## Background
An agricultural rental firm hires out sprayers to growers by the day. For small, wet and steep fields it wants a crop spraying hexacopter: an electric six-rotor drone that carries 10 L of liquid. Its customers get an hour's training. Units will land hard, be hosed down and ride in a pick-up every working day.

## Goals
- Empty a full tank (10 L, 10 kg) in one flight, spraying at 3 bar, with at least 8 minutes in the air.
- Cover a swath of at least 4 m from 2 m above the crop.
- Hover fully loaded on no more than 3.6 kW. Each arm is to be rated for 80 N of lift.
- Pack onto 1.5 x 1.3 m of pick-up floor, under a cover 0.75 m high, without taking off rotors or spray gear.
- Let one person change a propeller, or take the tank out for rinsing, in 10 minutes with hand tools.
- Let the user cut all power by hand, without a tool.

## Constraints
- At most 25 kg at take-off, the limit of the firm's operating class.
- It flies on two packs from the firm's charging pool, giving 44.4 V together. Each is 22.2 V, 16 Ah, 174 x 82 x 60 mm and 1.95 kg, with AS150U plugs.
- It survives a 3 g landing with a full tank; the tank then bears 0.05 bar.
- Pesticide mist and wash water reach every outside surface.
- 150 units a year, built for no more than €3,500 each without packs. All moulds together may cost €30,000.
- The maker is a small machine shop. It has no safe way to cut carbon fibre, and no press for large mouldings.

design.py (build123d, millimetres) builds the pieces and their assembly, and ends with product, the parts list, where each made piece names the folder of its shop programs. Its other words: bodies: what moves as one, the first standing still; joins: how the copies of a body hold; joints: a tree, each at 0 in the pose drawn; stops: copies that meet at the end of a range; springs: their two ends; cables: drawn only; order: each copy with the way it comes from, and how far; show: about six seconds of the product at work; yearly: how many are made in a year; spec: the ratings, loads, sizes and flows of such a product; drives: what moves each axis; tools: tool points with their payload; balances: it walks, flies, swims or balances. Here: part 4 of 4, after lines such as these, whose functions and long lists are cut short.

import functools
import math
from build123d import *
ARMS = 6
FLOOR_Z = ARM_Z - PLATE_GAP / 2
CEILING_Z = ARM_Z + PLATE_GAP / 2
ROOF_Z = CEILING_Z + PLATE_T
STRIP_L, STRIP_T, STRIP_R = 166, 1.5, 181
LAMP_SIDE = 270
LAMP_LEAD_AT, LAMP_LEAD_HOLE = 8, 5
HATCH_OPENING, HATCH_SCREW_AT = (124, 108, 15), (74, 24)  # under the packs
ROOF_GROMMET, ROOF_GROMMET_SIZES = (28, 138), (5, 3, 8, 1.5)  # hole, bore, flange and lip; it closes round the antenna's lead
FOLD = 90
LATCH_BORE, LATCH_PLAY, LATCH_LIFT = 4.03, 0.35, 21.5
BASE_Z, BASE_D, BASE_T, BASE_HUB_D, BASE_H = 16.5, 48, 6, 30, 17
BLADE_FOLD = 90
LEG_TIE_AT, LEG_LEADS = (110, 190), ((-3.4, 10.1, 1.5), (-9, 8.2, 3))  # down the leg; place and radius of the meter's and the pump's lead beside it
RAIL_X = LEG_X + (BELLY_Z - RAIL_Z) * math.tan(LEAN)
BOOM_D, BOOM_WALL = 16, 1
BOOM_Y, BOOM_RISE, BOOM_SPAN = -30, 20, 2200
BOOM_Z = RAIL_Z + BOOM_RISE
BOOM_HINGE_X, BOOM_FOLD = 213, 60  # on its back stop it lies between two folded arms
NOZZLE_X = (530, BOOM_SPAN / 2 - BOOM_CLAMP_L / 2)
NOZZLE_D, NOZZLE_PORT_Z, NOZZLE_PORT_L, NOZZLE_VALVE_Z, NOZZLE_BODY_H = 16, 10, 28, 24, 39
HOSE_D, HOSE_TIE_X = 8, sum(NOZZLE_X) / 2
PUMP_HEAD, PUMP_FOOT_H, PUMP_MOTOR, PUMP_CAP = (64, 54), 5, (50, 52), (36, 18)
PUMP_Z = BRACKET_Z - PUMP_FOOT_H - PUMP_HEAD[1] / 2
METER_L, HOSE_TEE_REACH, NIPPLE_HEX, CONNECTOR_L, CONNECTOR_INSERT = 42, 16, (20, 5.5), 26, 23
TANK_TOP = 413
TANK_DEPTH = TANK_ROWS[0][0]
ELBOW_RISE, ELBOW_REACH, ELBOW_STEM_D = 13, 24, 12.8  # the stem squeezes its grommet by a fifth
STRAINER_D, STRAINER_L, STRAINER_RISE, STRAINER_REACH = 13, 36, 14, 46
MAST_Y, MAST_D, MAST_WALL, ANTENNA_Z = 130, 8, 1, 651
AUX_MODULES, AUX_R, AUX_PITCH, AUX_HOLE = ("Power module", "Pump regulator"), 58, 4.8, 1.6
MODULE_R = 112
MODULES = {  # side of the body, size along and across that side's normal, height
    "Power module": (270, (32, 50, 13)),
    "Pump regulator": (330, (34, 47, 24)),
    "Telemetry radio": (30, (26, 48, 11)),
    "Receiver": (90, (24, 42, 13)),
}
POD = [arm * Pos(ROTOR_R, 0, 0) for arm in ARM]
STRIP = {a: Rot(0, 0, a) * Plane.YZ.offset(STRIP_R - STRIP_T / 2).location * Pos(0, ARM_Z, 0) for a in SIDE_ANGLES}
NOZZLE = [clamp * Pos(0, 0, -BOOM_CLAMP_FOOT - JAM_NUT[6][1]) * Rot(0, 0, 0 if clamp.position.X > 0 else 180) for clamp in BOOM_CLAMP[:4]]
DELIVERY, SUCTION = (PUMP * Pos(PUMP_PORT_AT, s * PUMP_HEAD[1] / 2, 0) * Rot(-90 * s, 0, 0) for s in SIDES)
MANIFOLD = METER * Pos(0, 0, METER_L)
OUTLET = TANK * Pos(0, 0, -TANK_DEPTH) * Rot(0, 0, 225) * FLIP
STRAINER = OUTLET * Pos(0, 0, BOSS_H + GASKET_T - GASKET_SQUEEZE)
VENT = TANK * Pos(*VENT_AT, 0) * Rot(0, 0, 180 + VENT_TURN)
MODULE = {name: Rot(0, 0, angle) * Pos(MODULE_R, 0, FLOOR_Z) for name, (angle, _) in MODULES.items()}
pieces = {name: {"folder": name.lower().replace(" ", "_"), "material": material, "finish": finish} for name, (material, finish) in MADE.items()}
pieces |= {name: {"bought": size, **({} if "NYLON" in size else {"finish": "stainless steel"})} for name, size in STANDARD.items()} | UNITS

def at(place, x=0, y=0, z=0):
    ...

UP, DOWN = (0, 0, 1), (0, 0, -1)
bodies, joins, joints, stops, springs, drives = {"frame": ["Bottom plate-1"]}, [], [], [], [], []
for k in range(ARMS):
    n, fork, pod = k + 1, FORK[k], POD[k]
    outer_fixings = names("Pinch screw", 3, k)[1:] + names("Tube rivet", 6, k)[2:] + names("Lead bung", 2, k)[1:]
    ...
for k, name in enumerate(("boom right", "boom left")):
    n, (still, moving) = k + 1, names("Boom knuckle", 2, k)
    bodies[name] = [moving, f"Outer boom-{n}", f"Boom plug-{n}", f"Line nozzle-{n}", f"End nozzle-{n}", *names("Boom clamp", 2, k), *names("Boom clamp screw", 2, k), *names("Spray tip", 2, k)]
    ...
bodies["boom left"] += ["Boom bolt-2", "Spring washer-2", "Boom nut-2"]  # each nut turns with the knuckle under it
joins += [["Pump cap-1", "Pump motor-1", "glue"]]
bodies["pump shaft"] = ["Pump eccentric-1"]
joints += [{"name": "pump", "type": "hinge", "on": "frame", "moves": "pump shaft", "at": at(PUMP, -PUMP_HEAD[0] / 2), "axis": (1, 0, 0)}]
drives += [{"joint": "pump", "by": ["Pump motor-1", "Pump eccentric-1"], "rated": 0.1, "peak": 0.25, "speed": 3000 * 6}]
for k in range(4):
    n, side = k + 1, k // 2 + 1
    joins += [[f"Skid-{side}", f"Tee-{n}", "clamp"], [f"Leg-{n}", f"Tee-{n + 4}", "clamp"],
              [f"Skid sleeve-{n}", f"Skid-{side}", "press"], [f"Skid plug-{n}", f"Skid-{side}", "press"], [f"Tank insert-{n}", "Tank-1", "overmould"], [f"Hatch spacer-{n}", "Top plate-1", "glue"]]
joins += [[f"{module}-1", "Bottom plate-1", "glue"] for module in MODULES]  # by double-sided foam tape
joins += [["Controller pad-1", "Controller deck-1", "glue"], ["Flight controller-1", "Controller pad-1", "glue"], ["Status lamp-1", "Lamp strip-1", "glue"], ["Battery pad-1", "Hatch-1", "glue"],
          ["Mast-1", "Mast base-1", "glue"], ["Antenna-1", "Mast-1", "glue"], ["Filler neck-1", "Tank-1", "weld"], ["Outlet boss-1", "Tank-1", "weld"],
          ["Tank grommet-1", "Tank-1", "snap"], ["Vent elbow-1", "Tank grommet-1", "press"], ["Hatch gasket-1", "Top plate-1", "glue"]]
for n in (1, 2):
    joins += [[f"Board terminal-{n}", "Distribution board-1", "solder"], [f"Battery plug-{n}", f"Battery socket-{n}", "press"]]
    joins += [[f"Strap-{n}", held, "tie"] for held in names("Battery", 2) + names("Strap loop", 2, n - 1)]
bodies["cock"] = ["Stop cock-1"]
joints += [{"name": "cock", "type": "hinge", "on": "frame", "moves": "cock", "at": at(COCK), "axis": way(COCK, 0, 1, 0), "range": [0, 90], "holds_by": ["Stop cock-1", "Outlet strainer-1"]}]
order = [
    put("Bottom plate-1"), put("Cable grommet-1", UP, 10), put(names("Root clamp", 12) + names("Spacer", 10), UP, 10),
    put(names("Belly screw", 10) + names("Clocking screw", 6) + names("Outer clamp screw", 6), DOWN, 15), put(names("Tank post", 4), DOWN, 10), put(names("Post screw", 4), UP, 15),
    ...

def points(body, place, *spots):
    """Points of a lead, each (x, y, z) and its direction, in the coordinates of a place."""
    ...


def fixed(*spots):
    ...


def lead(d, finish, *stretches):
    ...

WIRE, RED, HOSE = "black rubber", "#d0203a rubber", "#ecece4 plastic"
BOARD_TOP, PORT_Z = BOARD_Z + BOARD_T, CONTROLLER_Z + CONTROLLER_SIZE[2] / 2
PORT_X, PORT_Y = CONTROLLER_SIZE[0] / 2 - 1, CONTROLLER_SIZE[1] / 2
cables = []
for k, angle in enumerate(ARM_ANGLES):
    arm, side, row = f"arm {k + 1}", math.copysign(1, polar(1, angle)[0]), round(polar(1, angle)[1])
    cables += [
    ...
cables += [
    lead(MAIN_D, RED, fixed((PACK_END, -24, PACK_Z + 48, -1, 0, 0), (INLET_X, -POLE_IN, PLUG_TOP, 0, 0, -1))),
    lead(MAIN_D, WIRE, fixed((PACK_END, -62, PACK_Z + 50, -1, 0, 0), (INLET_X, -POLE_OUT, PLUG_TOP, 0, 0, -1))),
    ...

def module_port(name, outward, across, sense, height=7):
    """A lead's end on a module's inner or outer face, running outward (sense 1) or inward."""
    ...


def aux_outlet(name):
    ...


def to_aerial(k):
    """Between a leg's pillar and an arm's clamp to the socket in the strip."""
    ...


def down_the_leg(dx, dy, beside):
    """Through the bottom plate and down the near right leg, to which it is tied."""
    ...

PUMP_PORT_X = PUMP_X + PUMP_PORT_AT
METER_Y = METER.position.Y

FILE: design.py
cables += [
    *[lead(4, RED, aux_outlet(name), module_port(name, -1, 0, 1)) for name in AUX_MODULES],
    lead(3, WIRE, module_port("Power module", -1, 14, -1), fixed((10, -PORT_Y, PORT_Z, 0, 1, 0))),
    lead(3, WIRE, fixed((-10, -PORT_Y, PORT_Z, 0, -1, 0), (0, -MODULE_R, PORT_Z - 3, 0.2, -1, -0.1)), points("frame", STRIP[LAMP_SIDE], (LAMP_LEAD_AT, 0, -12, 0, 0, 1), (LAMP_LEAD_AT, 0, STRIP_T + 2, 0, 0, 1))),
    lead(3, WIRE, module_port("Pump regulator", -1, -10, -1, 18), fixed((PORT_X + 1, -8, PORT_Z, -1, 0, 0))),
    lead(3, WIRE, module_port("Telemetry radio", -1, 0, -1), fixed((66, 28, PORT_Z + 1, -2, -1, 0.3), (PORT_X + 1, 8, PORT_Z, -1, 0, 0))),
    lead(3, WIRE, module_port("Receiver", -1, 14, -1), fixed((-13, 60, PORT_Z - 2, 0, -1, 0.2), (-13, PORT_Y, PORT_Z, 0, -1, 0))),
    lead(2, WIRE, module_port("Telemetry radio", 1, 20, 1), to_aerial(0)),
    lead(2, WIRE, points("frame", MODULE["Receiver"], (0, MODULES["Receiver"][1][1] / 2, 7, 0, 1, 0)), fixed((-55, 104, FLOOR_Z + 4, -1, -0.3, 0), (-84, 96, FLOOR_Z + 10, -1, 0, 0.3)), to_aerial(1)),
    lead(3, WIRE, fixed((11, MAST_Y, ANTENNA_Z, 0, 0, -1), (7, MAST_Y + 2, ANTENNA_Z - 60, 0, 0, -1), (*ROOF_GROMMET, ROOF_Z + 8, 0, 0, -1), (*ROOF_GROMMET, CEILING_Z - 2, 0, 0, -1),
                        (ROOF_GROMMET[0] - 3, ROOF_GROMMET[1] - 18, PORT_Z - 6, -0.2, -1, 0), (13, PORT_Y, PORT_Z, 0, -1, 0))),
    lead(6, WIRE, module_port("Pump regulator", 1, 18, 1, 21), down_the_leg(1.5, -1.5, LEG_LEADS[1]), fixed((60, -8, 130, -1, 0.6, 0), (PUMP_PORT_X, 22, 130, -1, 0.2, 0), (-52, BOOM_Y + PUMP_MOTOR[0] / 2, PUMP_Z, 0, -1, 0))),
    lead(3, WIRE, fixed((PORT_X + 1, -22, PORT_Z, 1, 0, 0), (HATCH_SCREW_AT[0], -15, PORT_Z + 2, 1, 0, 0), (105, -30, PORT_Z + 2, 1, -0.7, 0), (130, -45, PORT_Z - 1, 1, -0.5, -0.4)), down_the_leg(-2, 3, LEG_LEADS[0]),
         fixed((PUMP_PORT_X + 15, METER_Y + 20, PUMP_Z, -1, 0, 0))),
    lead(12, HOSE, points("frame", STRAINER, (STRAINER_REACH - 12, 0, STRAINER_RISE, 1, 0, 0), (STRAINER_REACH + 4, 0, STRAINER_RISE, 1, 0, 0)),
         fixed((-58, -88, 176, -0.1, -0.7, -1), (-34, -126, 130, 1, -0.2, -0.8)), points("frame", SUCTION, (0, 0, CONNECTOR_L + 4, 0, 0, -1), (0, 0, CONNECTOR_L - CONNECTOR_INSERT, 0, 0, -1))),
    lead(12, HOSE, points("frame", VENT, (ELBOW_REACH - 12, 0, ELBOW_RISE, 1, 0, 0), (ELBOW_REACH + 4, 0, ELBOW_RISE, 1, 0, 0), (78, 0, -30, 0.14, 0, -1), (88, 0, -100, 0.14, 0, -1))),
]
NOZZLE_Z = NOZZLE[0].position.Z - NOZZLE_PORT_Z
for s, name, sag in ((1, "boom right", 130), (-1, "boom left", 96)):
    tee_y = METER_Y + METER_L + HOSE_TEE_REACH
    cables += [
        lead(HOSE_D, HOSE, fixed((PUMP_PORT_X + s * 12, tee_y, PUMP_Z, s, 0, 0), (PUMP_PORT_X + s * 34, tee_y, PUMP_Z, s, 0, 0), (s * 115, BOOM_Y + 50, 114, s, -0.7, 0), (s * RAIL_X, BOOM_Y + 10, 106, s, -0.3, -0.1)),
             points(name, Location(), (s * 280, BOOM_Y, sag, s, 0, 0.1), (s * (NOZZLE_X[0] - NOZZLE_PORT_L - 20), BOOM_Y, NOZZLE_Z, s, 0, 0), (s * (NOZZLE_X[0] - NOZZLE_PORT_L + 12), BOOM_Y, NOZZLE_Z, s, 0, 0))),
        lead(HOSE_D, HOSE, points(name, Location(), *[(s * x, BOOM_Y, z, s, 0, 0) for x, z in ((NOZZLE_X[0] + NOZZLE_PORT_L - 12, NOZZLE_Z), (NOZZLE_X[0] + 60, NOZZLE_Z), (HOSE_TIE_X, BOOM_Z - (BOOM_D + HOSE_D) / 2),
                                                                                          (NOZZLE_X[1] - 60, NOZZLE_Z), (NOZZLE_X[1] - NOZZLE_PORT_L + 12, NOZZLE_Z))])),
    ]

PAYLOAD, THRUST = 10, 80  # kg of liquid; N that each arm is rated for, of which a full hover takes 43
SPIN = {f"rotor {k + 1}": 1 for k in range(ARMS)} | {"pump": 1}
STOW = {name: angle for n in range(1, ARMS + 1) for name, angle in ((f"latch {n}", LATCH_LIFT), (f"blade {n}a", BLADE_FOLD - 5), (f"blade {n}b", 5 - BLADE_FOLD))}
product = {
    "name": "Six-rotor crop sprayer, 10 L",
    "yearly": 150,
    "pieces": pieces,
    "bodies": bodies,
    "joins": joins,
    "joints": joints,
    "stops": stops,
    "springs": springs,
    "drives": drives,
    "tools": [{"on": "Tank-1", "at": [0, 0, TANK_TOP - 70], "payload_kg": PAYLOAD}],
    "balances": True,
    "cables": cables,
    "order": order,
    "show": [
        {"move": {name: 360 for name in SPIN}, "seconds": 1},
        {"move": {name: 3600 for name in SPIN}, "light": True, "seconds": 3, "steady": True},
        {"move": {"boom right": BOOM_FOLD, "boom left": BOOM_FOLD, **STOW}, "seconds": 1},
        {"move": {f"fold {k + 1}": FOLD for k in range(ARMS)}, "seconds": 1.5},
    ],
    "spec": {
        "grams": 14400,
        "volts": 44.4,
        "watts": 3600,
        "loads": [{"on": "Motor base-1", "newtons": THRUST, "way": UP, "at": at(POD[0], 0, 0, BASE_Z)}, {"on": "Tank-1", "newtons": 9.8 * PAYLOAD, "way": DOWN, "at": [0, 0, TANK_TOP - TANK_DEPTH]},
                  {"in": "Tank-1", "bar": 0.05}],  # the tank bears only its liquid's head, here in a 3 g landing
        "flows": [  # the hoses join these three stretches
            {"of": "water", "in": at(OUTLET, 0, 0, -50), "out": at(STRAINER, STRAINER_REACH - 4, 0, STRAINER_RISE), "open": {"cock": 0}, "shut": {"cock": 90}},
            {"of": "water", "bar": 3, "in": at(SUCTION, 0, 0, CONNECTOR_L - 4), "out": at(MANIFOLD, ELBOW_REACH - 4, 0, HOSE_TEE_REACH)},
            {"of": "water", "bar": 3, "in": at(NOZZLE[1], 4 - NOZZLE_PORT_L, 0, -NOZZLE_PORT_Z), "out": at(NOZZLE[1], 0, 0, -NOZZLE_BODY_H - 3)},
        ],
    },
}
